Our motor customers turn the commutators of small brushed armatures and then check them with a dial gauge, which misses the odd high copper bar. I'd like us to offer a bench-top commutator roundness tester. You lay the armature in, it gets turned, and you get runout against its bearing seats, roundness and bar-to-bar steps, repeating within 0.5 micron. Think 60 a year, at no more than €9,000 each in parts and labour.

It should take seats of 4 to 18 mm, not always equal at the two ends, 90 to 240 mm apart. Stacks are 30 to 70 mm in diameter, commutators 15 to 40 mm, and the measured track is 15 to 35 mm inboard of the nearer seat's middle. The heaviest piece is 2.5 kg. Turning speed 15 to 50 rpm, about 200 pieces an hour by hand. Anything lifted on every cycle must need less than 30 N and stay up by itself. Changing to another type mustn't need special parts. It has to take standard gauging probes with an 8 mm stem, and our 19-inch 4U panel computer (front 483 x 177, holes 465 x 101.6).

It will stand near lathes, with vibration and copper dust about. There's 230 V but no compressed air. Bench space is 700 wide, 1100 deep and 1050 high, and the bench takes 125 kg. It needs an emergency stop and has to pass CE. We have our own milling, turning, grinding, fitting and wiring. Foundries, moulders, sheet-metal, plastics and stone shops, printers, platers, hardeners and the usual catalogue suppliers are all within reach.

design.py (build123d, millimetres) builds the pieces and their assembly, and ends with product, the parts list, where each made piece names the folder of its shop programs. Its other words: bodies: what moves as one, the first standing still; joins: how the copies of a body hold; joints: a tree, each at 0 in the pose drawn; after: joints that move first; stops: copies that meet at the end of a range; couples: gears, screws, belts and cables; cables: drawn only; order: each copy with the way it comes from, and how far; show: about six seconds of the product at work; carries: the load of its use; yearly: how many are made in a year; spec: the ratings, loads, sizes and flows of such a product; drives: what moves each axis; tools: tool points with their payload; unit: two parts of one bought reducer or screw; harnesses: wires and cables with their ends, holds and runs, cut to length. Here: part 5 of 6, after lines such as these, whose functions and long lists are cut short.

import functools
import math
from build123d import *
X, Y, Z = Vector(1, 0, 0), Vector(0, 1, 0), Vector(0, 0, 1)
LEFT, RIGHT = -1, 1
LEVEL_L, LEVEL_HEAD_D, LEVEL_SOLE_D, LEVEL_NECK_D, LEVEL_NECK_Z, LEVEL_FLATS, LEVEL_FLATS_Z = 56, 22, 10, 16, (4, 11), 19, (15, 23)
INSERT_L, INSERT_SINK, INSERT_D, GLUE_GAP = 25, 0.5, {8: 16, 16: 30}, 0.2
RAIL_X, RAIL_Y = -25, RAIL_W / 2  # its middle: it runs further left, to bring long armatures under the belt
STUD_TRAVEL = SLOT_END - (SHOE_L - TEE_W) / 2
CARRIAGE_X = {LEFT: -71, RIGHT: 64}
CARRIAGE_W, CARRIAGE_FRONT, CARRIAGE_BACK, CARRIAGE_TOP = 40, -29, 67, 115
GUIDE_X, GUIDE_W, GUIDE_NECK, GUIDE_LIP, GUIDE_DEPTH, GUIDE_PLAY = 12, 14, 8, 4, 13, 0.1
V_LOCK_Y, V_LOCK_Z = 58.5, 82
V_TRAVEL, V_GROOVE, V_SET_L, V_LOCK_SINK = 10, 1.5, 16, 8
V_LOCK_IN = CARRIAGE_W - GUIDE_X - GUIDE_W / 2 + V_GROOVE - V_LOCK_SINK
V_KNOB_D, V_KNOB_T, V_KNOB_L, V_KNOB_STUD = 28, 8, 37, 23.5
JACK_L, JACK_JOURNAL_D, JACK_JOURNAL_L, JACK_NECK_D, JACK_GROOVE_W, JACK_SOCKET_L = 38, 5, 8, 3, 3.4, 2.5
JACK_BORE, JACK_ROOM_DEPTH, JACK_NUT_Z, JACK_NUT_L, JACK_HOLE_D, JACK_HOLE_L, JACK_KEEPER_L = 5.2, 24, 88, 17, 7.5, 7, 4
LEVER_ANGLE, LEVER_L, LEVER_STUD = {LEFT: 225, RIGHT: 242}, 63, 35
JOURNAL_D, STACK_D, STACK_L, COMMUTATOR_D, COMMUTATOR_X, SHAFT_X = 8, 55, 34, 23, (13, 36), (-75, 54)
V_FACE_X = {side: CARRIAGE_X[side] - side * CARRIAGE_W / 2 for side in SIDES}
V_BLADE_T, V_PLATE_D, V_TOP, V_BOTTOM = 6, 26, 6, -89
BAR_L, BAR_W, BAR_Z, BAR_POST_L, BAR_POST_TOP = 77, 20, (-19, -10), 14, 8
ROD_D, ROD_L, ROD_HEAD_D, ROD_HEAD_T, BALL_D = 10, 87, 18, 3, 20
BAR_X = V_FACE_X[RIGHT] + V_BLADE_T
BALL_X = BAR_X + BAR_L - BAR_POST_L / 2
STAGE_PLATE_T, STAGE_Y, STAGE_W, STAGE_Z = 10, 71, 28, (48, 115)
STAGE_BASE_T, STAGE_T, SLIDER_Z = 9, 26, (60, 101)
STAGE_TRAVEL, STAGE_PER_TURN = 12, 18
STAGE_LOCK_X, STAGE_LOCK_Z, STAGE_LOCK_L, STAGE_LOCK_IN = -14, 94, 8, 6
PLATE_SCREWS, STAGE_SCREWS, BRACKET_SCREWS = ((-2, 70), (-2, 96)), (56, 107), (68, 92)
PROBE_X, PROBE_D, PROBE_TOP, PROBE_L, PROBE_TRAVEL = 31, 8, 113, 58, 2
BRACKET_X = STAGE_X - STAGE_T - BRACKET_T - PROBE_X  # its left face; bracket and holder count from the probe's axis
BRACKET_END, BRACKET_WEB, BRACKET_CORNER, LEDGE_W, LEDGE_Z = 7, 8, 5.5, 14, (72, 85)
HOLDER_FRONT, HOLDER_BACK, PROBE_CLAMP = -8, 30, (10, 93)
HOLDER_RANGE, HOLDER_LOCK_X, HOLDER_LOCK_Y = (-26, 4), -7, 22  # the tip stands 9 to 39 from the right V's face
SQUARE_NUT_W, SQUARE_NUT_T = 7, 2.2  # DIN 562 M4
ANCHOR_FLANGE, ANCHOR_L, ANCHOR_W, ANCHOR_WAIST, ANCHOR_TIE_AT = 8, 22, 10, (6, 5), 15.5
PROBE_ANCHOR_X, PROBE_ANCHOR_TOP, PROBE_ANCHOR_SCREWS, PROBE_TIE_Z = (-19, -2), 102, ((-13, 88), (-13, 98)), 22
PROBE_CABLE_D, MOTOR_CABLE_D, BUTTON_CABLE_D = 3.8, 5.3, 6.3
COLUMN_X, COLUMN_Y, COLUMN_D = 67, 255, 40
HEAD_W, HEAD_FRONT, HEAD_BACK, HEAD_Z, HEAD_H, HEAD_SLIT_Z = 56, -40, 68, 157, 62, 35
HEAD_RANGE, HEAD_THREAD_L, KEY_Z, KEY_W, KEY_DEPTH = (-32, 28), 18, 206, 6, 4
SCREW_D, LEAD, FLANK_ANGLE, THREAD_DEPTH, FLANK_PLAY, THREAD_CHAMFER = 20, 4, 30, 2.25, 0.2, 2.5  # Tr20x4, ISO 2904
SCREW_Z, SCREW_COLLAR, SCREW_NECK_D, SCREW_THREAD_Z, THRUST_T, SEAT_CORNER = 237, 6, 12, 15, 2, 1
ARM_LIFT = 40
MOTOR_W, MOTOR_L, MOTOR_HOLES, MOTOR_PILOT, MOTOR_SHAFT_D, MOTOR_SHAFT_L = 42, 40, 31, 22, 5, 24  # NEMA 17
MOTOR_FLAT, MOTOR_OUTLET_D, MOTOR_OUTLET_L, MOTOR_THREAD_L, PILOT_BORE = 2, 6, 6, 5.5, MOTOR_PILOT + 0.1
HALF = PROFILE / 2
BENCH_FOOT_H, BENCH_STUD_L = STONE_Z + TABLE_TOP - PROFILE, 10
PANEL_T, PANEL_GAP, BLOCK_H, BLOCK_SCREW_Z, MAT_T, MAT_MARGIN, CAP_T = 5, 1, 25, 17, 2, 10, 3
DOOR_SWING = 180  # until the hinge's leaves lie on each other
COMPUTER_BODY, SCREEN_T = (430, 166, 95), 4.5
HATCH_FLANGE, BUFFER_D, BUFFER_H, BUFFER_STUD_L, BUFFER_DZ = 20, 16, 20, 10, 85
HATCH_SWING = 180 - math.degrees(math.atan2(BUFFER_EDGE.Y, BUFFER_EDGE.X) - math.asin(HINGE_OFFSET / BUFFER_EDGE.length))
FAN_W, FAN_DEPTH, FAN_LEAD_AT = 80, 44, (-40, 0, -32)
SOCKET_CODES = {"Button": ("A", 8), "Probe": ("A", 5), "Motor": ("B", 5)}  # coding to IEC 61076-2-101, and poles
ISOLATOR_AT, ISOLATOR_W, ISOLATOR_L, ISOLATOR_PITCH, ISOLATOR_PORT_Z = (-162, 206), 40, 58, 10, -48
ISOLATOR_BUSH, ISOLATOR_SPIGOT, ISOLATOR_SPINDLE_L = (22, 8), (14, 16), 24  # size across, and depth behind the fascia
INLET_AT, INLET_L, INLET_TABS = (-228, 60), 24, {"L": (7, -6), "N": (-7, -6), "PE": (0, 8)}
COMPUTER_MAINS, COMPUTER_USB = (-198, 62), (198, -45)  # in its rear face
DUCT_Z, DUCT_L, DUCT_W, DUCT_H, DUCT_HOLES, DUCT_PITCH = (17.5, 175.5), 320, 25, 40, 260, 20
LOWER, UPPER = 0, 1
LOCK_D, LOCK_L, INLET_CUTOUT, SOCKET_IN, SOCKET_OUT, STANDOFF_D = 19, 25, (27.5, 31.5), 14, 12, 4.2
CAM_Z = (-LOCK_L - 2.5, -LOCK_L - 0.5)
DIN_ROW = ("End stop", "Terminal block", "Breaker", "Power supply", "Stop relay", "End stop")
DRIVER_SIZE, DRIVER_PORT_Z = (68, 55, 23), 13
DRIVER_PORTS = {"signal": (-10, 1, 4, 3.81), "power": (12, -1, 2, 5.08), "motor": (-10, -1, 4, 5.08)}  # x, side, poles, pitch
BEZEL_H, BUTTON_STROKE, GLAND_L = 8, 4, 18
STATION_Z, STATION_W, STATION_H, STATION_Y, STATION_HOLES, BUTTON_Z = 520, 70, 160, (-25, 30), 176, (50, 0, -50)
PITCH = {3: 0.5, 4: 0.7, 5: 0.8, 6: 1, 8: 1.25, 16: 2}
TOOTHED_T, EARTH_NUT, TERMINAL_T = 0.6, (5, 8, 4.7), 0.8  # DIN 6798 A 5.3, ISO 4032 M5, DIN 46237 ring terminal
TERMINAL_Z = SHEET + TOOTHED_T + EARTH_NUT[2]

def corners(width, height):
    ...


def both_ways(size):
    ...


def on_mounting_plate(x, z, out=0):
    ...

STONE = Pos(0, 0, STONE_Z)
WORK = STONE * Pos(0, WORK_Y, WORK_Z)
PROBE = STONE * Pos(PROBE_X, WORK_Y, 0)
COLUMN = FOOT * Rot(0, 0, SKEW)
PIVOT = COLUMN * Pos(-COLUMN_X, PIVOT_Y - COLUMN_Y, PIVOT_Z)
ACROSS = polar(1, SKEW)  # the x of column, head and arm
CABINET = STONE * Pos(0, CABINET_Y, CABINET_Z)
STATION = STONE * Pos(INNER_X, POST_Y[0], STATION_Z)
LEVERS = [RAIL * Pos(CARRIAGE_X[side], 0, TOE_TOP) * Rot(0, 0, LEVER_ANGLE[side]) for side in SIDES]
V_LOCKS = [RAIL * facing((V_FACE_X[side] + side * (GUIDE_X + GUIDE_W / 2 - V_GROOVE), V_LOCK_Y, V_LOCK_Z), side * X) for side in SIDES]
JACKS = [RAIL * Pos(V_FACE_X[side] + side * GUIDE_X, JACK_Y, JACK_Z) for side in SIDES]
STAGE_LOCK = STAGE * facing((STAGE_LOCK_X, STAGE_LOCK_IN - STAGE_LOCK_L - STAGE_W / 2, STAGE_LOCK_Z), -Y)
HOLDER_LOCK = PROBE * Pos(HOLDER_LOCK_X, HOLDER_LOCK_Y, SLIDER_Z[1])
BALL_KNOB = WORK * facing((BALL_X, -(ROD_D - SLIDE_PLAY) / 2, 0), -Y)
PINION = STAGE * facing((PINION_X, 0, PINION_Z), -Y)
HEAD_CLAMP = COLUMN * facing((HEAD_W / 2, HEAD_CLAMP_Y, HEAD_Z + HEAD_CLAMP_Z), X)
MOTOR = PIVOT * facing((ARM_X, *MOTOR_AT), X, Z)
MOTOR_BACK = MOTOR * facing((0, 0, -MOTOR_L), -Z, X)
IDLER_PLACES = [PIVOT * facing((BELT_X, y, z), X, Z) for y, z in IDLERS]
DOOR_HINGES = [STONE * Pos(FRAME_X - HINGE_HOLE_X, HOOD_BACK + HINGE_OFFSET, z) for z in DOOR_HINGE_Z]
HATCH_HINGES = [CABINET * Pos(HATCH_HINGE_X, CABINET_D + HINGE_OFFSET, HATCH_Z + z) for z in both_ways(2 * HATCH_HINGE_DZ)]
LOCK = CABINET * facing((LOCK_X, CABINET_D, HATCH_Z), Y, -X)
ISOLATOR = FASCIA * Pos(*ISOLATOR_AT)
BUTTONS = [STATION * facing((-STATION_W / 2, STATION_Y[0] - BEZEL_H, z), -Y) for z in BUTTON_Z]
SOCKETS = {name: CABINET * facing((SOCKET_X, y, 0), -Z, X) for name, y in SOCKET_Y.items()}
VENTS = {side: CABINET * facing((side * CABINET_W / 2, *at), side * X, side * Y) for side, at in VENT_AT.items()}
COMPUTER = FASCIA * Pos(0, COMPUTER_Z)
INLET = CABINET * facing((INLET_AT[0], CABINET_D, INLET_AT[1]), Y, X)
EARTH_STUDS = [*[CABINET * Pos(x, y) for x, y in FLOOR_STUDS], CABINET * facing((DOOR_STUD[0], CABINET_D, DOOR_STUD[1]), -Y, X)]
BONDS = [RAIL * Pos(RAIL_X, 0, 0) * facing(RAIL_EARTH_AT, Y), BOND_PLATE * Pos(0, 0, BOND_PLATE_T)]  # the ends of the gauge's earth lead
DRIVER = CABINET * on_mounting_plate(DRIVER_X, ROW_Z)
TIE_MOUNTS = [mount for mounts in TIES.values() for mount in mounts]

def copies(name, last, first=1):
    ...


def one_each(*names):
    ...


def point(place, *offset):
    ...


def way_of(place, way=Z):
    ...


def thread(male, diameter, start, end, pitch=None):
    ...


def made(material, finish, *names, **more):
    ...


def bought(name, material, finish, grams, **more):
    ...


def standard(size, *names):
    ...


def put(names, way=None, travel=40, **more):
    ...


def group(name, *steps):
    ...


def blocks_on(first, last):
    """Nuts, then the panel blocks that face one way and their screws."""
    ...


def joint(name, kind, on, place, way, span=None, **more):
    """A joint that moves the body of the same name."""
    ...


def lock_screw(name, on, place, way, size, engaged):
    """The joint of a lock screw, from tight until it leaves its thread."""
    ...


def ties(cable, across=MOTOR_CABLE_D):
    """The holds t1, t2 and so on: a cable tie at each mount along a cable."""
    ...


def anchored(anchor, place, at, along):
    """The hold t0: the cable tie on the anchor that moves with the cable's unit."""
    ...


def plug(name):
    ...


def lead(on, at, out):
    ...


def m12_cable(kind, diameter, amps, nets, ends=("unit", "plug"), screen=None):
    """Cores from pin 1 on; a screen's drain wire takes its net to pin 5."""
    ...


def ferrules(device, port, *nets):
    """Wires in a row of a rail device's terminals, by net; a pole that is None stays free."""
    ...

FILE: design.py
def isolator_poles(side):
    x = side * ISOLATOR_W / 2
    return {"on": "Isolator block-1", "by": "ferrule", "at": point(ISOLATOR, x, 0, ISOLATOR_PORT_Z), "out": list(side * X),
            "pins": {pole: point(ISOLATOR, x, y, ISOLATOR_PORT_Z) for pole, y in zip("NL", both_ways(ISOLATOR_PITCH))}}


def inlet_tabs(*nets):
    return {"on": "Mains inlet-1", "by": "spade 4.8", "at": point(INLET, 0, INLET_TABS[nets[0]][1], -INLET_L - 1), "out": list(-Y),
            "pins": {net: point(INLET, *INLET_TABS[net], -INLET_L - 1) for net in nets}}


def earth_ring(number, out):
    """The first nut bonds the stud to the sheet; the ring terminal lies on it, under a second nut."""
    stud = EARTH_STUDS[number - 1]
    return {"on": f"Earth stud-{number}", "by": "ring M5", "at": point(stud, 0, 0, TERMINAL_Z), "out": list(out), "row": way_of(stud)}


def bond_ring(number, out):
    """A ring terminal between a screw's head and the toothed washer that bites through the coat."""
    place = BONDS[number - 1]
    return {"on": f"Bond screw-{number}", "by": "ring M5", "at": point(place, 0, 0, TOOTHED_T), "out": list(out), "row": way_of(place)}


def terminal_nut(number, *path):
    return [put(f"Terminal {name}-{number}", path=[list(move) for move in path]) for name in ("washer", "nut")]


def driver_plug(port):
    x, side, poles, pitch = DRIVER_PORTS[port]
    return {"on": "Stepper driver-1", "by": f"pluggable {pitch} {poles}", "at": point(DRIVER, x, side * DRIVER_SIZE[1] / 2, DRIVER_PORT_Z), "out": list(side * Z), "row": list(X)}


def computer_plug(kind, at):
    return {"on": "Computer-1", "by": kind, "at": point(COMPUTER, *at, -COMPUTER_BODY[2]), "out": list(Y), "row": list(X)}


def board_plug(reference):
    return {"board": "Interface board-1", "ref": reference}


def socket_leads(name):
    return lead(f"{name} socket-1", point(SOCKETS[name], 0, 0, -SOCKET_IN), Z)


def in_cabinet(*points):
    return [point(CABINET, *at) for at in points]


def over_plate(*points):
    """Points given as x, z and height over the mounting plate."""
    return [point(CABINET * on_mounting_plate(*at)) for at in points]


def through(duct, enter, leave, lane=0):
    """The way along a duct between two of its slots or open ends, each given as x and height over the plate."""
    inward = 1 if duct == UPPER else -1
    first, last = ([point(CABINET * on_mounting_plate(x, DUCT_Z[duct] + inward * z, out)) for z in ((-DUCT_W / 2 - 2, lane) if abs(x) < DUCT_L / 2 else (lane,))]
                   for x, out in (enter, leave))
    return first + last[::-1]


def dressed(*via, duct=None, **more):
    return {"via": list(via), "dressed": True, **({} if duct is None else {"in": f"Wiring duct-{duct + 1}"}), **more}


def by_net(start, end, size, amps, *nets):
    """Wires between two ends; a net alone names its pin too, a tuple gives net and both pins."""
    wires = [(net,) * 3 if isinstance(net, str) else net for net in nets]
    return [[net, f"{start}.{a}", f"{end}.{b}", f"{size} {WIRE_COLOURS[net]}", amps * (net != "PE")] for net, a, b in wires]


def by_pin(size, amps, *nets):
    return by_net("a", "b", size, amps, *[(net, pin, pin) for pin, net in enumerate(nets, 1)])


def link(name, a, b, run, wires=None, after="Plate screw-4", **more):
    """A harness of one run, from end a to end b."""
    return {"name": name, "after": after, "ends": {"a": a, "b": b}, "runs": [run], **({"wires": wires} if wires else {}), **more}


def stops(name, span, *between):
    return [{"joint": name, "at": at, "between": list(between)} for at in span]


ALU, PROFILE_ALU, STEEL, FREE_STEEL, STAINLESS = "aluminium 6061-T6", "aluminium 6063-T6", "steel C45", "free-cutting steel 11SMnPb30", "stainless steel 303"
ALLOY_STEEL = "alloy steel 42CrMo4"
PANEL_GREY = "#b9bfbd paint"
MOTOR_NAME = "stepper motor NEMA 17, 42 x 40, 24 V 1.2 A, 0.4 N m holding, M3 holes at both ends, with screened robot cable, screen on the case"
PROBE_NAME = "LVDT gauging probe 8 h6, +-2 mm, spring push 0.7 N, 3 V 5 kHz, M2.5 tip, screen insulated from the stem"
STAGE_NAME = "dovetail rack and pinion stage 28 x 41, 24 mm travel, with lock screw"
COMPUTER_NAME = "industrial panel computer 19 in 4U with LCD, 230 V 60 W"
STATION_NAME = "three-button station 24 V: latching emergency stop with two break contacts, spring-return reset and start"
ISOLATOR_NAME = "lockable rotary isolator, 2-pole 230 V 16 A, with detent"
HINGE_NAME, LOCK_NAME, SAMPLE_NAME = "friction hinge 50 x 56", "keyed cam lock 19 x 25 with detent and dust shutter", "sample armature 55 x 129"

MOTOR_NETS, PROBE_NETS = ("A+", "A-", "B+", "B-"), ("EXC+", "EXC-", "SIG+", "SIG-")
STOP_NETS, START_NETS = ("S11", "S12", "S21", "S22", "S33", "S34"), ("BUTTON_FEED", "START")  # the stop's two channels and reset; start
M12_COLOURS = {4: ("brown", "white", "blue", "black"), 8: ("white", "brown", "green", "yellow", "grey", "pink", "blue", "red")}
WIRE_COLOURS = {**dict.fromkeys(("L", "L1", "L2"), "brown"), **dict.fromkeys(("N", "N1", "N2"), "blue"), "PE": "green-yellow",
                "+24V": "red", "GND": "black", "+24V_MOTOR": "orange", "GND_MOTOR": "black", "+5V": "red", "STEP": "yellow", "DIR": "violet", "ENABLE": "grey",
                "STOP": "white", **dict(zip(STOP_NETS + START_NETS, M12_COLOURS[8])), **dict(zip(MOTOR_NETS, M12_COLOURS[4]))}

LEVER_SWING, LOCK_TURN, LIFT_OUT = 60, 180, 50  # enough to free a carriage, a setting and the work
LEVER_END = 411  # where the handle meets its upright
UNLOADED = {"arm": ARM_LIFT, "armature.slide": LIFT_OUT}
HEAD_FREE = {"arm": ARM_LIFT, "head clamp": LOCK_TURN}
RELEASED = {"armature.slide": LIFT_OUT, "probe plunger": PROBE_TRAVEL, "left lever": LEVER_SWING, "right lever": LEVER_SWING,
            **dict.fromkeys(("left V lock", "right V lock", "rod lock", "stage lock", "holder lock", "head clamp"), LOCK_TURN)}
JACK_TURN = 360 * V_TRAVEL / PITCH[4]
LARGER_WORK = {"left carriage": -50, "right carriage": 50, "left jack": -3600, "right jack": -3600, "stop rod": 30, "probe stage": -8, "probe holder": -20, "handwheel": 1440}
CARRIAGE_GAP = PROBE_X + BRACKET_X - V_FACE_X[LEFT]
CARRIAGE_RANGE = {LEFT: (RAIL_X - STUD_TRAVEL - CARRIAGE_X[LEFT], CARRIAGE_GAP), RIGHT: (-CARRIAGE_GAP, RAIL_X + STUD_TRAVEL - CARRIAGE_X[RIGHT])}
ROD_RANGE = (BAR_X - SHAFT_X[1], BAR_X + BAR_L - BAR_POST_L - ROD_HEAD_T - SHAFT_X[1])
OVER_THE_PLATE = [[0, -30, 0], [0, 0, 102], [0, -150, 0], [0, 0, -102], [0, -200, 0]]
POST_NUTS = {1: copies("Clinch nut", 14, 13), 2: copies("Clinch nut", 16, 15)}
ON_DIN_RAIL = [*one_each(*DIN_ROW[:-1]), "End stop-2"]
ARMATURE = [*one_each("Armature shaft", "Armature stack", "Commutator hub", "Armature commutator"), *copies("Armature insulator", 2), *copies("Armature winding", 2)]

product = {
    "name": "Commutator roundness tester",
    "yearly": 60,
    "pieces": {
        **made("granite", "#2d3034 granite", "Slab"),
        **made(STAINLESS, "stainless steel", "Top insert"),
        **made(STAINLESS, "stainless steel", "Foot insert", threads=[thread(False, 16, 0, INSERT_L)]),
        **made(FREE_STEEL, "blackened steel", "Slab foot"),
        **made(FREE_STEEL, "blackened steel", "Levelling screw", threads=[thread(True, 16, LEVEL_FLATS_Z[1] + 5.5, LEVEL_L)]),
        **made(STEEL, "nickel", "Rail", "Left carriage", "Left V plate", "Right V plate", "Stage plate", "Probe bracket", "Probe holder"),
        **made(ALLOY_STEEL, "nickel", "Stop dog", "Pivot hub"),
        **made(ALLOY_STEEL, "blackened steel", "Pivot shaft"),
        **made(STEEL, "nickel", "Right carriage", threads=[thread(False, 6, (CARRIAGE_W / 2 - V_LOCK_SINK, V_LOCK_Y, V_LOCK_Z), (GUIDE_X + (GUIDE_W - CARRIAGE_W) / 2, V_LOCK_Y, V_LOCK_Z))]),
        **made("stainless steel 304", "stainless steel", "Scale", "Screw keeper", "Pressure washer", "Bond plate"),
        **made("brass C360", "brass", "Clamp shoe"),
        **made("brass C360", "brass", "Jack nut", threads=[thread(False, 4, *[(x, 0, 0) for x in both_ways(JACK_HOLE_D - 0.5)])]),
        **made(STAINLESS, "stainless steel", "V knob", threads=[thread(True, 6, 0, V_KNOB_L - V_KNOB_T - 8)]),
        **made(ALLOY_STEEL, "blackened steel", "Key screw", threads=[thread(True, 8, -2, 0.5 - (HEAD_W - COLUMN_D) / 2)]),
        **made(STAINLESS, "stainless steel", "Jack screw", threads=[thread(True, 4, -JACK_JOURNAL_L - 1.5, -JACK_L)]),
        **made(STAINLESS, "stainless steel", "Hub washer", "Idler axle"),
        **made("stainless steel 420", "stainless steel", "Stop rod"),
        **made(STEEL, "chrome", "Column"),
        **made(STEEL, "blackened steel", "Height screw"),
        **made("bronze CuSn12", "bronze", "Height nut", "Thrust washer"),
        **made(ALU, "aluminium", "Stop bar", "Column foot", "Sleeve", "Handwheel", "Arm cover", "Idler spacer"),
        **made(ALU, "aluminium", "Column head", threads=[thread(False, 8, (-HEAD_W / 2, 0, KEY_Z - HEAD_Z), (-COLUMN_D / 2, 0, KEY_Z - HEAD_Z))]),
        **made(ALU, "black anodised", "Pulley carrier", "Drive pulley", "Idler"),
        **made("acetal (POM)", "#e6ead6 plastic", "Crank handle"),
        **made("phenolic laminate", "brown plastic", "Friction washer"),
        **made("phenolic laminate", "#c4c6c0 plastic", "Apron"),
        **made("phenolic laminate", "dark grey plastic", "Middle deck", "Rear deck"),
        **made("rubber NBR", "#0f7d6e rubber", "Mat"),
        **made(PROFILE_ALU, "aluminium", "Left table rail", "Right table rail", "Cross rail", "Hood rail", "Front post", "Left rear post", "Right rear post",
               "Middle rail", "Roof rail", "Door stile", "Door rail", "Side sill", "Slab rail", "Window post"),
        **made("PC", "clear", "Side window", "Upper window", "Roof window"),
        **made("aluminium 5052-H32", PANEL_GREY, "Door panel"),
        **made("steel DC01", PANEL_GREY, "Cabinet tray", "Cabinet shell", "Cabinet door", "Door jamb", "Hinge post", "Plate post"),
        **made("steel DC01", "black paint", "Probe anchor", "Motor anchor"),
        **made("foam", "black rubber", "Door seal"),
        **made("galvanised steel DX51D", "zinc steel", "Mounting plate", "Door strike"),
        **made("FR4", "green plastic", "Interface board"),

        "Clamp lever": bought("indexing clamp lever 63, M8x35", "zinc", "black paint", 85, threads=[thread(True, 8, 0, -LEVER_STUD)]),
        "Wear pad": bought("carbide brazing tip K10, 12 x 6 x 2, with grinding allowance", "tungsten carbide", "dark grey paint", 2.1),
        "Ball knob": bought("ball knob DIN 319, 20, M5x8", "bakelite", "black plastic", 8, threads=[thread(True, 5, 0, 8)]),
        "Grip": bought("cylindrical handle 19 x 50, M6x8", "bakelite", "black plastic", 24, threads=[thread(True, 6, 0, -8)]),
        "Stage base": bought(STAGE_NAME, ALU, "black paint", 65),
        "Stage slider": bought(STAGE_NAME, ALU, "#101224 paint", 45, threads=[
            *[thread(False, 4, (-STAGE_T, 0, z), (8 - STAGE_T, 0, z)) for z in BRACKET_SCREWS],
            thread(False, 4, *[(STAGE_LOCK_X, y - STAGE_W / 2, STAGE_LOCK_Z) for y in (0, STAGE_LOCK_IN)])]),
        "Stage knob": bought(STAGE_NAME, ALU, "aluminium", 10),
        "Stage lock": bought(STAGE_NAME, STEEL, "blackened steel", 1.8, threads=[thread(True, 4, 0, -STAGE_LOCK_L)]),
        "Holder nut": bought("square nut DIN 562 M4", STEEL, "zinc steel", 0.6, threads=[thread(False, 4, 0, SQUARE_NUT_T)]),
        "Probe body": bought(PROBE_NAME, STAINLESS, "blackened steel", 16),
        "Probe plunger": bought(PROBE_NAME, STAINLESS, "black plastic", 3),
        "Motor case": bought(MOTOR_NAME, STEEL, "black paint", 275, threads=[
            thread(False, 3, (x, y, face), (x, y, face + inward * MOTOR_THREAD_L)) for face, inward in ((0, -1), (-MOTOR_L, 1)) for x, y in corners(MOTOR_HOLES, MOTOR_HOLES)]),
        "Motor shaft": bought(MOTOR_NAME, STEEL, "stainless steel", 8),
        "Belt": bought("endless elastic flat belt, polyurethane, 8 x 1, 590 long before its 5% stretch, 12 N", "rubber PU", "black rubber", 6),
        **dict.fromkeys(("Nut washer", "Crank washer"), bought("lock washer DIN 7980 5", "spring steel", "zinc steel", 0.4)),
        "Head clamp washer": bought("lock washer DIN 7980 8", "spring steel", "zinc steel", 1.1),
        "Hub key": bought("parallel key DIN 6885 A 4x4x22", STEEL, "steel", 2.7),
        "Pivot bush": bought("flanged plain bush ISO 3547, steel lined with PTFE, 14 x 16 x 17", "steel DC01", "zinc steel", 7),
        "Stop pin": bought("hardened dowel pin ISO 8734, 10 m6 x 50", "bearing steel 100Cr6", "steel", 31),
        "Skew pin": bought("hardened dowel pin ISO 8734, 5 m6 x 10", "bearing steel 100Cr6", "steel", 1.5),
        "Disc spring": bought("disc spring DIN 2093 C40, 40 x 20.4 x 1, free height 2.3", "spring steel", "blackened steel", 7),
        "Armature shaft": bought(SAMPLE_NAME, STEEL, "steel", 50),
        "Armature stack": bought(SAMPLE_NAME, "electrical steel M400-50A", "#35322f paint", 480),
        "Armature insulator": bought(SAMPLE_NAME, "PA6", "#5fa596 plastic", 4),
        "Armature winding": bought(SAMPLE_NAME, "copper", "#b5482a paint", 45),
        "Commutator hub": bought(SAMPLE_NAME, "bakelite", "black plastic", 9),
        "Armature commutator": bought(SAMPLE_NAME, "copper", "copper", 27),

        "Bench foot": bought("anti-vibration foot 40 x 30, M8x10", STEEL, "black plastic", 85, threads=[thread(True, 8, BENCH_FOOT_H, BENCH_FOOT_H + BENCH_STUD_L)]),  # rubber under a steel plate
        "End cap": bought("end cap 40 x 40, slot 8", "PA6", "black plastic", 5),
        "Corner cube": bought("three-way corner connector 40", ALU, "aluminium", 130),
        "Panel block": bought("panel mounting block, slot 8, M5", "aluminium A380", "aluminium", 22,
                              threads=[thread(False, 5, (0, HALF - PANEL_T, BLOCK_SCREW_Z), (0, 5, BLOCK_SCREW_Z))]),
        **dict.fromkeys(("Hood nut", "Bench nut"), bought("slot nut I8 M8", STEEL, "zinc steel", 10, threads=[thread(False, 8, -1, -9.5)])),
        "Sill nut": bought("serrated slot nut I8 M8", STEEL, "zinc steel", 10, threads=[thread(False, 8, -1, -9.5)]),
        "Hammer nut": bought("serrated hammer nut, slot 8, M5", STEEL, "zinc steel", 4, threads=[thread(False, 5, -1, -8)]),
        "Door nut": bought("slot nut I6 M5", STEEL, "zinc steel", 6, threads=[thread(False, 5, -1, -7)]),
        "Post strip": bought("slot cover strip 8, cut to 490", "PVC", "black plastic", 12),
        "Rear post strip": bought("slot cover strip 8, cut to 450", "PVC", "black plastic", 11),
        **dict.fromkeys(("Sill strip", "Shelf strip"), bought("slot cover strip 8, cut to 510", "PVC", "black plastic", 13)),
        "Table strip": bought("slot cover strip 8, cut to 360", "PVC", "black plastic", 9),
        "Foot strip": bought("slot cover strip 8, cut to 61", "PVC", "black plastic", 1.5),
        "Rail strip": bought("slot cover strip 8, cut to 750", "PVC", "black plastic", 19),
        "Tie mount": bought("self-adhesive cable tie mount 25 x 25", "PA6", "black plastic", 1.2),
        "Rail gasket": bought("panel gasket, slot 6, cut to 444", "rubber EPDM", "black rubber", 28),
        "Stile gasket": bought("panel gasket, slot 6, cut to 414", "rubber EPDM", "black rubber", 26),
        "Hinge fixed leaf": bought(HINGE_NAME, "zinc", "black paint", 55),
        "Hinge moving leaf": bought(HINGE_NAME, "zinc", "black paint", 45),
        "Door handle": bought("bow handle, holes 100", "PA6-GF30", "black plastic", 40),
        "Door magnet": bought("magnetic door catch 40 N", "PA6", "black plastic", 20),
        "Door buffer": bought("rubber buffer 16 x 20 on a steel stud M5x10", "rubber NBR", "black rubber", 8, threads=[thread(True, 5, 0, -BUFFER_STUD_L)]),
        "Lock barrel": bought(LOCK_NAME, "zinc", "chrome", 38, threads=[thread(True, LOCK_D, 0, -LOCK_L, 1)]),
        "Lock plug": bought(LOCK_NAME, "zinc", "chrome", 15, threads=[thread(False, 4, CAM_Z[0] + 0.1, CAM_Z[0] + 9)]),
        "Lock nut": bought("cam lock nut M19x1", STEEL, "zinc steel", 3, threads=[thread(False, LOCK_D, 0, 3, 1)]),
        "Lock cam": bought("ramped cam 26 for cam lock", STEEL, "zinc steel", 8),

        "Computer": bought(COMPUTER_NAME, "steel DC01", "#d8d0c0 paint", 4600),
        "Screen": bought(COMPUTER_NAME, "glass", "#33505e plastic", 350),
        "Power rocker": bought(COMPUTER_NAME, "PC", "#e08a1e plastic", 5),
        "Isolator": bought(ISOLATOR_NAME, "PA6 V0", "yellow plastic", 15, threads=[thread(True, ISOLATOR_BUSH[0], 0, -ISOLATOR_BUSH[1], 1.5)]),
        "Isolator nut": bought("fixing nut M22x1.5", "PA6 V0", "black plastic", 1.5, threads=[thread(False, ISOLATOR_BUSH[0], 0, 5, 1.5)]),
        "Isolator block": bought("snap-on isolator contact block, 2-pole 230 V 16 A", "PA6 V0", "grey plastic", 75),
        "Isolator knob": bought(ISOLATOR_NAME, "PA6 V0", "red plastic", 10),
        "Mains inlet": bought("snap-in IEC C14 inlet with fuse T2A, 250 V", "PA6 V0", "black plastic", 18),
        **{f"{name} socket": bought(f"panel socket M12, {coding}-coded, {poles}-pole, 60 V 4 A, with {leads}", "brass C360", "chrome", 16, threads=[thread(True, 12, 0, -SOCKET_IN, 1)])
           for (name, (coding, poles)), leads in zip(SOCKET_CODES.items(), ("leads 0.25 mm2", "screened cable 4x0.08", "leads 0.34 mm2"))},
        "Filter fan": bought("snap-in filter fan 24 V 2.4 W, 25 m3/h, IP54, cut-out 92 x 92, with mat and gasket", "ABS V0", "grey plastic", 190),
        "Exit filter": bought("snap-in exit filter, IP54, cut-out 92 x 92, with mat and gasket", "ABS V0", "grey plastic", 80),
        "Socket nut": bought("lock nut M12x1", "brass C360", "chrome", 3, threads=[thread(False, 12, 0, 3, 1)]),
        **dict.fromkeys(("Earth washer", "Terminal washer", "Bond washer"), bought("toothed lock washer DIN 6798 A 5.3", "spring steel", "zinc steel", 0.3)),
        "DIN rail": bought("DIN rail 35 x 7.5, cut to 150", "galvanised steel DX51D", "zinc steel", 54),
        "End stop": bought("DIN rail end stop", "PA6 V0", "grey plastic", 8),
        "Breaker": bought("miniature circuit breaker, 2-pole C6, 230 V", "PA6 V0", "white plastic", 210),
        "Terminal block": bought("DIN rail terminal block L, N, PE with earthing foot, three-wire, 2.5 mm2", "PA6 V0", "grey plastic", 36),
        "Power supply": bought("DIN rail power supply 230 V to 24 V 60 W, class II", "PC V0", "#3a5f9e plastic", 190),
        "Stop relay": bought("emergency stop safety relay 24 V 2 W, two channels with cross-fault detection, monitored reset, three make contacts 6 A", "PA6 V0", "yellow plastic", 190),
        "Stepper driver": bought("microstep driver 24 V 2.2 A", ALU, "black paint", 100),
        "Wiring duct": bought("slotted wiring duct 25 x 40, cut to 320", "PVC", "grey plastic", 55),
        "Duct lid": bought("lid for wiring duct 25, cut to 320", "PVC", "grey plastic", 20),
        "Button station": bought(STATION_NAME, "PC", "yellow plastic", 210),
        "Emergency stop": bought(STATION_NAME, "PA6", "red plastic", 20),
        "Reset button": bought(STATION_NAME, "PA6", "blue plastic", 8),
        "Start button": bought(STATION_NAME, "PA6", "green plastic", 8),

        **standard("ISO4762 M8x75", "Hood bolt"),
        **standard("ISO4762 M8x45", "Head clamp screw"),
        **standard("ISO4762 M8x40", "Frame bolt", "Slab bolt"),
        **standard("ISO4762 M8x35", "Sill bolt", "Foot clamp screw"),
        **standard("ISO4762 M8x30", "Stone screw"),  # 10 N m at most, for the bonded inserts
        **standard("ISO4762 M6x30", "Door bolt"),
        **standard("ISO4762 M5x20", "Crank screw"),
        **standard("ISO4762 M5x16", "Nut screw"),
        **standard("ISO4762 M5x12", "Dog centre screw"),  # class 12.9
        **standard("ISO4762 M4x35", "Probe clamp screw"),
        **standard("ISO4762 M4x25", "Holder screw"),
        **standard("ISO4762 M4x12", "Stage screw", "Bracket screw", "Sleeve screw", "Pivot end screw"),
        **standard("ISO4762 M4x10", "Dog screw", "Hub screw"),  # class 12.9
        **standard("ISO4762 M3x12", "Carrier screw"),
        **standard("ISO4762 M3x10", "Motor screw"),
        **standard("ISO7380 M8x20", "Cube screw"),
        **standard("ISO7380 M5x12", "Block screw", "Window screw", "Handle screw", "Magnet screw", "Cabinet screw", "Computer screw", "Station screw", "Bond screw"),
        **standard("ISO7380 M5x8", "Plate screw"),
        **standard("ISO7380 M4x12", "Keeper screw", "Axle screw"),
        **standard("ISO7380 M4x8", "Device screw", "Cam screw"),
        **standard("ISO7380 M3x10", "Top screw"),
        **standard("ISO7380 M3x6", "Scale screw", "Board screw", "Anchor screw"),
        **dict.fromkeys(("Deck screw", "Hinge screw"), {"bought": "ISO10642 M5x12", "finish": "blackened steel"}),
        **standard("ISO10642 M3x12", "Bar screw"),
        **standard("ISO4026 M6x16", "V set screw", "Foot set screw"),
        **standard("ISO4026 M5x12", "Handwheel set screw"),
        **standard("ISO4026 M4x6", "Pulley set screw"),
        **standard("ISO4026 M3x4", "Jack keeper"),
        **standard("ISO4032 M5", "Earth nut", "Terminal nut"),
        **standard("ISO7089 M4", "Axle washer", "Cam washer", "Holder washer"),
        "Slab dowel": {"bought": "ISO2338 8x24", "finish": "steel"},
        **standard("ISO4035 M16", "Foot nut"),
        "Idler clip": {"bought": "DIN6799 4", "finish": "blackened steel"},
        "Idler bearing outer": {"bought": "BEARING 695", "finish": "blackened steel"},
        **standard("BEARING 695", "Idler bearing inner"),
        **standard("CLINCH M5", "Clinch nut"),
        **standard("CLINCH M4", "Plate nut"),
        **standard("STANDOFF M3x8", "Standoff"),
        **standard("STUD M5x16", "Earth stud"),
    },
    "bodies": {
        "frame": ["Left table rail-1"],
        "left carriage": one_each("Left carriage", "Clamp shoe", "Jack keeper"),
        "right carriage": [*one_each("Right carriage", "Stage plate", "Stage base"), "Clamp shoe-2", "Jack keeper-2", *copies("Stage screw", 4)],
        "left lever": ["Clamp lever-1"],
        "right lever": ["Clamp lever-2"],
        "left V": ["Left V plate-1", "Jack nut-1", *copies("Wear pad", 2)],
        "right V": [*one_each("Right V plate", "Stop bar"), "Jack nut-2", *copies("Wear pad", 4, 3), *copies("Bar screw", 2)],
        "left jack": ["Jack screw-1"],
        "right jack": ["Jack screw-2"],
        "left V lock": ["V set screw-1"],
        "right V lock": ["V knob-1"],
        "stop rod": ["Stop rod-1"],
        "rod lock": ["Ball knob-1"],
        "probe stage": [*one_each("Stage slider", "Probe bracket"), *copies("Bracket screw", 2)],
        "probe holder": [*one_each("Probe holder", "Holder washer", "Holder nut", "Probe clamp screw", "Probe body", "Probe anchor"), *copies("Anchor screw", 2)],
        "holder lock": ["Holder screw-1"],
        "stage knob": ["Stage knob-1"],
        "stage lock": ["Stage lock-1"],
        "probe plunger": ["Probe plunger-1"],
        "armature": ARMATURE,
        "handwheel": one_each("Height screw", "Handwheel", "Handwheel set screw", "Crank handle", "Crank washer", "Crank screw"),
        "head": [*one_each("Column head", "Head clamp washer", "Key screw", "Sleeve", "Height nut", "Stop pin"),
                 *copies("Sleeve screw", 4), *copies("Nut washer", 4), *copies("Nut screw", 4), *copies("Pivot bush", 2)],
        "head clamp": ["Head clamp screw-1"],
        "arm": [*one_each("Arm cover", "Pivot shaft", "Hub key", "Pivot hub", "Hub washer", "Pivot end screw", "Disc spring", "Pressure washer", "Friction washer",
                          "Stop dog", "Dog centre screw", "Pulley carrier", "Top screw", "Grip", "Motor case", "Motor anchor", "Belt"),
                *copies("Dog screw", 2), *copies("Hub screw", 4), *copies("Carrier screw", 6), *copies("Motor screw", 4), *copies("Anchor screw", 4, 3),
                *copies("Idler axle", 3), *copies("Axle washer", 3), *copies("Axle screw", 3), *copies("Idler bearing inner", 6), *copies("Idler clip", 3)],
        "belt drive": one_each("Motor shaft", "Drive pulley", "Pulley set screw"),
        **{f"idler {k}": [f"Idler-{k}", f"Idler spacer-{k}", *copies("Idler bearing outer", 2 * k, 2 * k - 1)] for k in (1, 2, 3)},
        "rear door": [*one_each("Door panel", "Door handle", "Door strike"), *copies("Door stile", 2), *copies("Door rail", 2), *copies("Door bolt", 4), *copies("Rail gasket", 2),
                      *copies("Stile gasket", 2), *copies("Hinge moving leaf", 2), *copies("Hinge screw", 12, 9), *copies("Door nut", 6), *copies("Handle screw", 2)],
        "cabinet door": [*one_each("Cabinet door", "Lock barrel", "Lock nut"), *copies("Hinge moving leaf", 4, 3), *copies("Hinge screw", 16, 13), *copies("Clinch nut", 4),
                         "Earth stud-5", "Earth washer-5", "Earth nut-5", "Terminal washer-5", "Terminal nut-5"],
        "cabinet lock": one_each("Lock plug", "Lock cam", "Cam washer", "Cam screw"),
        "isolator": ["Isolator knob-1"],
        "emergency stop": ["Emergency stop-1"],
        "reset": ["Reset button-1"],
        "start": ["Start button-1"],
    },
    # The jack keepers and the screws of handwheel, keeper, key, pivot, belt drive and lock cam are also set with medium threadlocker
    "joins": [
        *[[insert, "Slab-1", "glue"] for insert in copies("Top insert", 6) + copies("Foot insert", 4) + copies("Slab dowel", 4)],
        ["Mat-1", "Apron-1", "glue"],
        *[[f"End cap-{k}", rail, "press"] for k, rail in enumerate(2 * one_each("Left table rail", "Right table rail") + 2 * copies("Hood rail", 2), 1)],
        *[[f"Post strip-{k}", post, "snap"] for k, post in enumerate(2 * copies("Front post", 2), 1)],
        ["Rear post strip-1", "Left rear post-1", "snap"],
        *[[strip, "Slab rail-1", "snap"] for strip in ["Table strip-1", *copies("Foot strip", 2)]],
        *[[f"{name} strip-1", f"Cross rail-{rail}", "snap"] for name, rail in (("Sill", 3), ("Shelf", 4))],
        *[[f"Rail strip-{k}", f"Hood rail-{k}", "snap"] for k in (1, 2)],
        *[[f"Tie mount-{k}", on, "glue"] for k, (on, _) in enumerate(TIE_MOUNTS, 1)],  # by their own foam tape
        # The pads are silver-soldered by torch, at the blade's tip only, before the V is ground and the plate is nickelled
        *[[f"Wear pad-{k}", f"{side} V plate-1", "solder"] for k, side in enumerate(("Left", "Left", "Right", "Right"), 1)],
        *[[f"Jack nut-{k}", f"{side} V plate-1", "glue"] for k, side in enumerate(("Left", "Right"), 1)],  # retaining compound, set with the screw in
        ["Skew pin-1", "Column foot-1", "press"],
        ["Probe body-1", "Probe holder-1", "clamp"],
        ["Friction washer-1", "Pressure washer-1", "glue"],
        ["Stop pin-1", "Column head-1", "press"],
        *[[bush, "Column head-1", "press"] for bush in copies("Pivot bush", 2)],
        *[[f"Idler bearing outer-{k}", f"Idler-{(k + 1) // 2}", "press"] for k in range(1, 7)],
        ["Door strike-1", "Door rail-2", "glue"],
        ["Cabinet shell-1", "Cabinet tray-1", "weld"],
        ["Door jamb-1", "Cabinet tray-1", "weld"],
        ["Door seal-1", "Door jamb-1", "glue"],
        *[[unit, "Cabinet shell-1", "snap"] for unit in one_each("Filter fan", "Exit filter")],
        ["Isolator block-1", "Isolator-1", "snap"],
        ["Hinge post-1", "Cabinet tray-1", "weld"],
        ["Hinge post-1", "Cabinet shell-1", "weld"],
        *[[post, wall, "weld"] for post in copies("Plate post", 2) for wall in one_each("Cabinet tray", "Cabinet shell")],
        *[[nut, f"Plate post-{k}", "press"] for k, nuts in POST_NUTS.items() for nut in nuts],
        *[[nut, "Cabinet door-1", "press"] for nut in [*copies("Clinch nut", 4), "Earth stud-5"]],
        *[[nut, "Cabinet tray-1", "press"] for nut in copies("Clinch nut", 12, 5) + copies("Earth stud", 4)],
        *[[nut, "Mounting plate-1", "press"] for nut in copies("Plate nut", 8) + copies("Standoff", 4)],
        *[[device, "DIN rail-1", "snap"] for device in ON_DIN_RAIL],
        *[[f"Duct lid-{k}", f"Wiring duct-{k}", "snap"] for k in (1, 2)],
        ["Screen-1", "Computer-1", "glue"],
        ["Power rocker-1", "Computer-1", "press"],  # it comes snapped into the computer
        ["Mains inlet-1", "Cabinet tray-1", "snap"],
    ],
    "joints": [
        # Each carriage runs on inward if the other one is moved away
        joint("left carriage", "slide", "frame", LEVERS[0], X, CARRIAGE_RANGE[LEFT], after={"left lever": LEVER_SWING, **UNLOADED}, holds_by=["Clamp shoe-1", "Rail-1"]),
        joint("right carriage", "slide", "frame", LEVERS[1], X, CARRIAGE_RANGE[RIGHT], after={"right lever": LEVER_SWING, **UNLOADED}, holds_by=["Clamp shoe-2", "Rail-1"]),
        joint("left lever", "screw", "left carriage", LEVERS[0], Z, (0, LEVER_END - LEVER_ANGLE[LEFT]), pitch=PITCH[8]),
        joint("right lever", "screw", "right carriage", LEVERS[1], Z, (0, LEVER_END - LEVER_ANGLE[RIGHT]), pitch=PITCH[8]),
        # Each V hangs on its jack screw, whose thread locks itself, so it stays when its lock is eased
        *[joint(f"{side} jack", "hinge", f"{side} carriage", place, -Z, both_ways(2 * JACK_TURN), after={f"{side} V lock": LOCK_TURN, **UNLOADED}, holds_by=held)
          for side, place, held in zip(("left", "right"), JACKS, (["V set screw-1", "Left V plate-1"], ["V knob-1", "Right V plate-1"]))],
        *[joint(f"{side} V", "slide", f"{side} carriage", place, Z, both_ways(2 * V_TRAVEL), after={f"{side} V lock": LOCK_TURN, **UNLOADED})
          for side, place in zip(("left", "right"), V_LOCKS)],
        lock_screw("left V lock", "left carriage", V_LOCKS[0], -X, 6, V_LOCK_IN),
        lock_screw("right V lock", "right carriage", V_LOCKS[1], X, 6, V_LOCK_IN),
        joint("stop rod", "slide", "right V", WORK * Pos(BALL_X, 0, 0), X, ROD_RANGE, after={"rod lock": LOCK_TURN, **UNLOADED}, holds_by=["Ball knob-1", "Stop rod-1"]),
        lock_screw("rod lock", "right V", BALL_KNOB, -Y, 5, (BAR_W - ROD_D) / 2),
        joint("probe stage", "slide", "right carriage", PINION, Z, both_ways(2 * STAGE_TRAVEL), after={"stage lock": LOCK_TURN, **UNLOADED}, holds_by=["Stage lock-1", "Stage base-1"]),
        lock_screw("stage lock", "probe stage", STAGE_LOCK, -Y, 4, STAGE_LOCK_IN),
        joint("stage knob", "hinge", "probe stage", PINION, Y),
        joint("probe holder", "slide", "probe stage", PROBE * Pos(HOLDER_LOCK_X, HOLDER_LOCK_Y, LEDGE_Z[1]), X, HOLDER_RANGE, after={"holder lock": LOCK_TURN, **UNLOADED},
              holds_by=["Holder nut-1", "Probe bracket-1"]),
        lock_screw("holder lock", "probe holder", HOLDER_LOCK, Z, 4, SQUARE_NUT_T + 1),
        # The probe's own spring keeps its plunger on the work; weight and belt keep the armature in its Vs
        joint("probe plunger", "slide", "probe holder", PROBE * Pos(0, 0, PROBE_TOP), Z, both_ways(2 * PROBE_TRAVEL), after=UNLOADED, holds_by="load"),
        joint("armature", "turn-slide", "frame", WORK, Z, range={"slide": [0, LIFT_OUT]}, about=list(X), lifts_off=True, comes_out=True,
              after={"arm": ARM_LIFT}, holds_by="hand"),
        joint("handwheel", "hinge", "frame", COLUMN * Pos(0, 0, SCREW_Z), -Z, [end * 360 / LEAD for end in HEAD_RANGE], after=HEAD_FREE,
              holds_by=["Column head-1", "Column-1"]),
        joint("head", "slide", "frame", COLUMN * Pos(0, 0, KEY_Z), Z, HEAD_RANGE, after=HEAD_FREE),
        lock_screw("head clamp", "head", HEAD_CLAMP, ACROSS, 8, 15),
        joint("arm", "hinge", "head", PIVOT * Pos(COLUMN_X, 0, 0), -ACROSS, (0, ARM_LIFT), holds_by=["Friction washer-1", "Column head-1"]),
        joint("belt drive", "hinge", "arm", MOTOR, ACROSS),
        *[joint(f"idler {k}", "hinge", "arm", place, ACROSS) for k, place in enumerate(IDLER_PLACES, 1)],
        joint("rear door", "hinge", "frame", DOOR_HINGES[0], -Z, (0, DOOR_SWING), holds_by=["Hinge moving leaf-1", "Hinge fixed leaf-1"]),
        joint("cabinet door", "hinge", "frame", HATCH_HINGES[0], -Z, (0, HATCH_SWING), after={"cabinet lock": 90}, holds_by=["Hinge moving leaf-3", "Hinge fixed leaf-3"]),
        joint("cabinet lock", "hinge", "cabinet door", LOCK, Y, (0, 90), holds_by=["Lock plug-1", "Lock barrel-1"]),
        joint("isolator", "hinge", "frame", ISOLATOR, -Y, (0, 90), holds_by=["Isolator knob-1", "Isolator-1"]),
        joint("emergency stop", "slide", "frame", BUTTONS[0], Y, (0, BUTTON_STROKE), holds_by=["Emergency stop-1", "Button station-1"]),
        joint("reset", "slide", "frame", BUTTONS[1], Y, (0, BUTTON_STROKE)),
        joint("start", "slide", "frame", BUTTONS[2], Y, (0, BUTTON_STROKE)),
    ],
    "stops": [
        *stops("left carriage", CARRIAGE_RANGE[LEFT][:1], "Clamp shoe-1", "Rail-1"),
        *stops("left carriage", CARRIAGE_RANGE[LEFT][1:], "Left V plate-1", "Probe bracket-1"),
        *stops("right carriage", CARRIAGE_RANGE[RIGHT][:1], "Probe bracket-1", "Left V plate-1"),
        *stops("right carriage", CARRIAGE_RANGE[RIGHT][1:], "Clamp shoe-2", "Rail-1"),
        *stops("left V", both_ways(2 * V_TRAVEL), "Left V plate-1", "V set screw-1"),
        *stops("right V", both_ways(2 * V_TRAVEL), "Right V plate-1", "V knob-1"),
        *stops("stop rod", ROD_RANGE[:1], "Stop rod-1", "Right V plate-1"),
        *stops("stop rod", ROD_RANGE[1:], "Stop rod-1", "Stop bar-1"),
        *stops("probe stage", both_ways(2 * STAGE_TRAVEL), "Stage slider-1", "Stage base-1"),
        *stops("probe holder", HOLDER_RANGE, "Holder screw-1", "Probe bracket-1"),
        *stops("probe plunger", both_ways(2 * PROBE_TRAVEL), "Probe plunger-1", "Probe body-1"),
        *stops("head", HEAD_RANGE, "Key screw-1", "Column-1"),
        *stops("arm", (0, ARM_LIFT), "Stop dog-1", "Stop pin-1"),
        *stops("rear door", [0], "Door strike-1", "Door magnet-1"),
        *stops("rear door", [DOOR_SWING], "Hinge moving leaf-1", "Hinge fixed leaf-1"),
        *stops("cabinet door", [0], "Cabinet door-1", "Door seal-1"),
        *[stop for buffer in copies("Door buffer", 2) for stop in stops("cabinet door", [HATCH_SWING], "Cabinet door-1", buffer)],
        *stops("cabinet lock", (0, 90), "Lock plug-1", "Lock barrel-1"),
        *stops("isolator", (0, 90), "Isolator knob-1", "Isolator-1"),
        *stops("emergency stop", (0, BUTTON_STROKE), "Emergency stop-1", "Button station-1"),
        *stops("reset", (0, BUTTON_STROKE), "Reset button-1", "Button station-1"),
        *stops("start", (0, BUTTON_STROKE), "Start button-1", "Button station-1"),
    ],

    "couples": [
        {"follows": "head", "drive": "handwheel", "ratio": LEAD / 360, "between": ["Height nut-1", "Height screw-1"]},
        *[{"follows": f"{side} V", "drive": f"{side} jack", "ratio": PITCH[4] / 360, "between": [f"Jack nut-{k}", f"Jack screw-{k}"]} for k, side in enumerate(("left", "right"), 1)],
        {"follows": "stage knob", "drive": "probe stage", "ratio": 360 / STAGE_PER_TURN, "between": ["Stage knob-1", "Stage slider-1"], "unit": True},
        # The motor runs one way only: the belt's lower run goes to the front, and its skew draws the shaft to the right, against the stop rod
        {"follows": "belt drive", "drive": "armature.turn", "between": ["Drive pulley-1", "Armature stack-1"], "belt": "Belt-1", "crossed": True},
        *[{"follows": f"idler {k}", "drive": "belt drive", "between": [f"Idler-{k}", "Drive pulley-1"], "belt": "Belt-1"} for k in (1, 2, 3)],
    ],
    # The motor's 0.25 N m would be 0.45 at the armature, but the belt, 12 N over 27 degrees of the stack, slips first.
    "drives": [{"joint": "armature.turn", "by": ["Motor case-1", "Motor shaft-1"], "rated": 0.1, "peak": 0.1, "speed": 360, "brake": False}],
    "tools": [{"on": "Right V plate-1", "at": point(WORK, V_FACE_X[RIGHT] + V_BLADE_T / 2, 0, -JOURNAL_D), "payload_kg": 3}],  # both Vs share it
    "carries": [{"on": ["Left V plate-1", "Right V plate-1"], "newtons": 45}],
    # Supplies
    #   230 V 0.6 A    mains inlet, fuse T2A, isolator, breaker C6    Mains wires, Isolator wires, Breaker wires
    #   24 V 2.5 A     power supply, from the terminal block          Supply wires
    #   5 V            regulator on the interface board, from 24 V    Board supply
    # Loads and inputs
    #   computer, 230 V 0.3 A       terminal block; USB to the board's J3           Computer cord, USB lead
    #   stepper driver, 24 V 1.2 A  stop relay's 13-14 and 23-24; steps from J2     Relay supply, Driver supply, Step wires
    #   belt motor, 1.2 A a phase   stepper driver                                  Motor leads, Motor cable
    #   stop relay, 24 V 0.09 A     J6, which also reads its contact 33-34          Coil wires
    #   emergency stop, 2 channels  stop relay's S11-S12 and S21-S22                Button leads, Button cable
    #   reset; start                stop relay's S33-S34; J5                        Button leads, Button cable
    #   LVDT probe, 2.8 V 5 kHz     J4                                              Probe leads, Probe cable
    #   filter fan, 24 V 0.1 A      power supply                                    Fan wires
    # Screens and bonding
    #   probe's screen              pin 5 of its socket to J4.5, at this end only   Probe leads, Probe cable
    #   motor's screen and case     pin 5 of its socket to an earth stud            Motor leads, Motor cable
    #   rail, carriages and work    left sill of the frame                          Gauge earth
    # The idlers' nips are covered, and over the stack the belt slips at 4 N and nips with 25 N at most, so the hood needs no interlock; all that is live lies behind the cabinet's keyed door.
    "harnesses": [
        # Mains
        link("Mains wires", inlet_tabs("L", "N"), isolator_poles(LEFT), ["a", 100, "t1", 130, "t2", 115, "b"], by_net("a", "b", "1 mm2", 0.6, "L", "N"), holds=ties("Mains wires")),
        link("Isolator wires", isolator_poles(RIGHT), ferrules("Breaker", "in", "N", "L"),
             dressed("a", *in_cabinet((-122, 48, 206), (-135, 140, 206), (-135, 190, 206)), "b"), by_net("a", "b", "1 mm2", 0.6, ("L1", "L", "L"), ("N1", "N", "N"))),
        link("Breaker wires", ferrules("Breaker", "out", "N2", "L2"), ferrules("Terminal block", "in", None, "N2", "L2"),
             dressed("a", *through(LOWER, (-120, 20), (-140, 16), 2), "b"), by_net("a", "b", "1 mm2", 0.6, "L2", "N2")),
        link("Supply wires", ferrules("Terminal block", "supply", None, "N2", "L2"), ferrules("Power supply", "in", "N2", "L2"),
             dressed("a", *through(LOWER, (-140, 30), (-80, 26)), "b"), by_net("a", "b", "1 mm2", 0.3, "L2", "N2")),
        link("Computer cord", ferrules("Terminal block", "computer", "PE", "N", "L"), computer_plug("C13", COMPUTER_MAINS), ["a", 130, *in_cabinet((-195, 205, 152)), "b"],
             cables=[{"kind": "3x0.75 cable", "d": 5.7, "from": "a", "to": "b",
                      "cores": [["L2", "L", "1", "brown", 0.3], ["N2", "N", "2", "blue", 0.3], ["PE", "PE", "3", "green-yellow", 0]]}]),
        # Earth: each wire has a stud of its own; the cabinet's screws bond the frame through serrated hammer nuts
        link("Inlet earth", inlet_tabs("PE"), earth_ring(1, Y), ["a", 85, "b"], by_net("a", "b", "1.5 mm2", 0, ("PE", "PE", 1))),
        link("Rail earth", earth_ring(2, X), ferrules("Terminal block", "in", "PE"),
             dressed("a", *in_cabinet((-195, 186, 9), (-195, 186, 42), (-165, 186, 42)), "b"), by_net("a", "b", "1.5 mm2", 0, ("PE", 1, "PE"))),
        link("Door earth", earth_ring(3, -X), earth_ring(5, -Z), ["a", 180, *in_cabinet((110, 280, 30)), "b"],
             by_net("a", "b", "1.5 mm2 flex", 0, ("PE", 1, 1)), after="Hinge screw-16"),
        link("Gauge earth", bond_ring(1, X), bond_ring(2, -Y), ["a", 115, point(STONE, -155, 75, 4), "t1", 140, point(STONE, -252, 175, 3), "b"],
             by_net("a", "b", "1.5 mm2 flex", 0, ("PE", 1, 1)), after="Bond screw-2", holds=ties("Gauge earth")),
        # 24 V: the interface board, and through both poles of the stop relay the stepper driver
        link("Board supply", ferrules("Power supply", "board", "+24V", "GND"), board_plug("J1"),
             dressed("a", *through(UPPER, (-80, 24), (100, 34), 7), "b", duct=UPPER), by_net("a", "b", "0.5 mm2", 0.22, ("+24V", "+24V", 1), ("GND", "GND", 2))),
        link("Fan wires", ferrules("Power supply", "fan", "+24V", "GND"), lead("Filter fan-1", point(VENTS[RIGHT], *FAN_LEAD_AT), -Y),
             dressed("a", *through(UPPER, (-100, 24), (160, 24), -7), *in_cabinet((175, 190, 180), (190, 165, 175), (220, 165, 175)), "b", duct=UPPER),
             by_net("a", "b", "0.25 mm2", 0.1, ("+24V", "+24V", 1), ("GND", "GND", 2))),
        link("Relay supply", ferrules("Power supply", "relay", "+24V", "GND"), ferrules("Stop relay", "in", "13", "23"),
             dressed("a", *through(UPPER, (-60, 24), (-40, 30))[:-1], *over_plate((-40, 150, 30), (-38, 150, 72)), "b"),
             by_net("a", "b", "0.5 mm2", 1.2, ("+24V", "+24V", 13), ("GND", "GND", 23))),
        link("Driver supply", ferrules("Stop relay", "out", "14", "24"), driver_plug("power"),
             dressed("a", *over_plate((-38, 36, 56), (-40, 36, 30)), *through(LOWER, (-40, 30), (20, 14), -2)[1:], "b", duct=LOWER),
             by_net("a", "b", "0.5 mm2", 1.2, ("+24V_MOTOR", 14, 1), ("GND_MOTOR", 24, 2))),
        # The stop relay drops when either channel opens, and stays off until the mushroom is released and reset is pressed and let go.
        # It refuses the reset after a welded contact or a short between cores. Start is an input of the board
        link("Coil wires", board_plug("J6"), ferrules("Stop relay", "board", "A1", "A2", "33", "34"),
             dressed("a", *through(LOWER, (100, 32), (-20, 16), 7), *over_plate((-20, 43, 16), (-20, 43, 72), (-38, 43, 72)), "b", duct=LOWER),
             by_net("a", "b", "0.25 mm2", 0.09, ("BUTTON_FEED", 1, "A1"), ("GND", 2, "A2"), ("BUTTON_FEED", 3, 33), ("STOP", 4, 34))),
        {"name": "Button leads", "after": "Plate screw-4",
         "ends": {"a": socket_leads("Button"), "b": board_plug("J5"), "relay": ferrules("Stop relay", "buttons", *STOP_NETS)},
         "holds": ties("Button leads"),
         "runs": [dressed("a", *in_cabinet((233, 80, 45), (222, 110, 30)), "t1", *through(LOWER, (160, 30), (120, 32)), "b"),
                  dressed("t1", *through(LOWER, (160, 22), (-60, 22), -7), *over_plate((-60, 43, 22), (-60, 43, 88), (-38, 43, 88)), "relay", duct=LOWER)],
         "wires": by_net("a", "relay", "0.25 mm2", 0.03, *[(net, pin, net) for pin, net in enumerate(STOP_NETS, 1)])
         + by_net("a", "b", "0.25 mm2", 0.03, *[(net, len(STOP_NETS) + pin, pin) for pin, net in enumerate(START_NETS, 1)])},
        {"name": "Button cable",
         "ends": {"unit": lead("Button station-1", point(STATION, -STATION_W / 2, STATION_Y[1] + GLAND_L, BUTTON_Z[-1]), Y), "plug": plug("Button")},
         "holds": ties("Button cable", BUTTON_CABLE_D),
         "runs": [["unit", 128, "t1", 111, "t2", 147, "t3", 130, point(STONE, 255, 385, 358), "plug"]],
         "cables": m12_cable("8x0.25 cable", BUTTON_CABLE_D, 0.03, STOP_NETS + START_NETS)},
        # Belt motor
        link("Step wires", board_plug("J2"), driver_plug("signal"), dressed("a", *through(UPPER, (140, 30), (40, 14), -2), "b", duct=UPPER, cover="twisted"),
             by_pin("AWG24", 0.03, "+5V", "STEP", "DIR", "ENABLE")),
        {"name": "Motor leads", "after": "Plate screw-4",
         "ends": {"a": socket_leads("Motor"), "b": driver_plug("motor"), "earth": earth_ring(4, X)},
         "runs": [dressed("a", *in_cabinet((228, 215, 48), (190, 188, 30)), *through(LOWER, (160, 12), (40, 13)), "b", cover="twisted"),
                  ["a", 70, *in_cabinet((234, 236, 32)), "earth"]],
         "wires": by_pin("0.34 mm2", 1.2, *MOTOR_NETS) + by_net("a", "earth", "0.34 mm2", 0, ("PE", 5, 1))},
        {"name": "Motor cable",
         "ends": {"unit": lead("Motor case-1", point(MOTOR_BACK, 0, 0, MOTOR_OUTLET_L), -ACROSS), "plug": plug("Motor")},
         "holds": {**anchored("Motor anchor-1", MOTOR_BACK, (0, 0, ANCHOR_TIE_AT), Z), **ties("Motor cable")},
         "runs": [["unit", ANCHOR_TIE_AT - MOTOR_OUTLET_L, "t0", 305, point(STONE, -150, 285, 150), "t1", 124, "t2", 111, "t3", 127, "t4", 123, "t5", 123, "t6",
                   93, "t7", 126, "t8", 111, "t9", 111, "t10", 145, "plug"]],
         "cables": m12_cable("4x0.25 screened robot cable", MOTOR_CABLE_D, 1.2, MOTOR_NETS, screen="PE")},
        # Probe, and its readings to the computer
        link("Probe leads", socket_leads("Probe"), board_plug("J4"), ["a", 85, "t1", 150, *in_cabinet((195, 230, 75)), "b"],
             cables=m12_cable("4x0.08 screened cable", PROBE_CABLE_D, 0.01, PROBE_NETS, "ab", screen="GND"), holds=ties("Probe leads")),
        {"name": "Probe cable",
         "ends": {"unit": lead("Probe body-1", point(PROBE, 0, 0, PROBE_TOP - PROBE_L - 5), -Z), "plug": plug("Probe")},
         "holds": {**anchored("Probe anchor-1", PROBE, (0, HOLDER_BACK + ANCHOR_TIE_AT, PROBE_TIE_Z), Y), **ties("Probe cable")},
         "runs": [["unit", 62, "t0", 320, point(STONE, -20, 200, 6), point(STONE, -85, 255, 4), "t1", 96, "t2", 96, "t3", 141, "t4", 128, "t5", 101, "t6", 101, "t7", 132, "plug"]],
         "cables": m12_cable("4x0.08 screened flex cable", PROBE_CABLE_D, 0.01, PROBE_NETS, screen="GND")},
        link("USB lead", board_plug("J3"), computer_plug("USB-A", COMPUTER_USB), ["a", 140, *in_cabinet((215, 195, 80)), "b"],
             cables=[{"kind": "USB cable", "d": 4, "from": "a", "to": "b", "amps": 0.01}]),
    ],
    "order": [
        # The bare table, 15 kg, is built on trestles; it takes every bolt that goes in from below before it is set on the bench
        group("table", put("Left table rail-1"),
              put([*copies("Cross rail", 2), *copies("Slab rail", 2)], X), put(copies("Frame bolt", 4), -X, 70),
              put("Right table rail-1", X), put(copies("Frame bolt", 8, 5), X, 70),
              put(copies("Bench nut", 2), -Y, 90), put(copies("Bench nut", 4, 3), Y, 90), put(copies("Bench foot", 4), -Z),
              put(copies("Hood nut", 2), -Y, 340), put(copies("Hood nut", 4, 3), Y, 140), put(copies("End cap", 2), -Y), put(copies("End cap", 4, 3), Y),
              *blocks_on(1, 12),
              put(one_each("Apron", "Middle deck", "Rear deck"), Z), put(copies("Deck screw", 12), Z), put([*one_each("Mat", "Table strip"), *copies("Foot strip", 2)], Z),
              put(copies("Slab foot", 4), Z), put(copies("Slab bolt", 4), -Z, 60)),
        put("@table"),
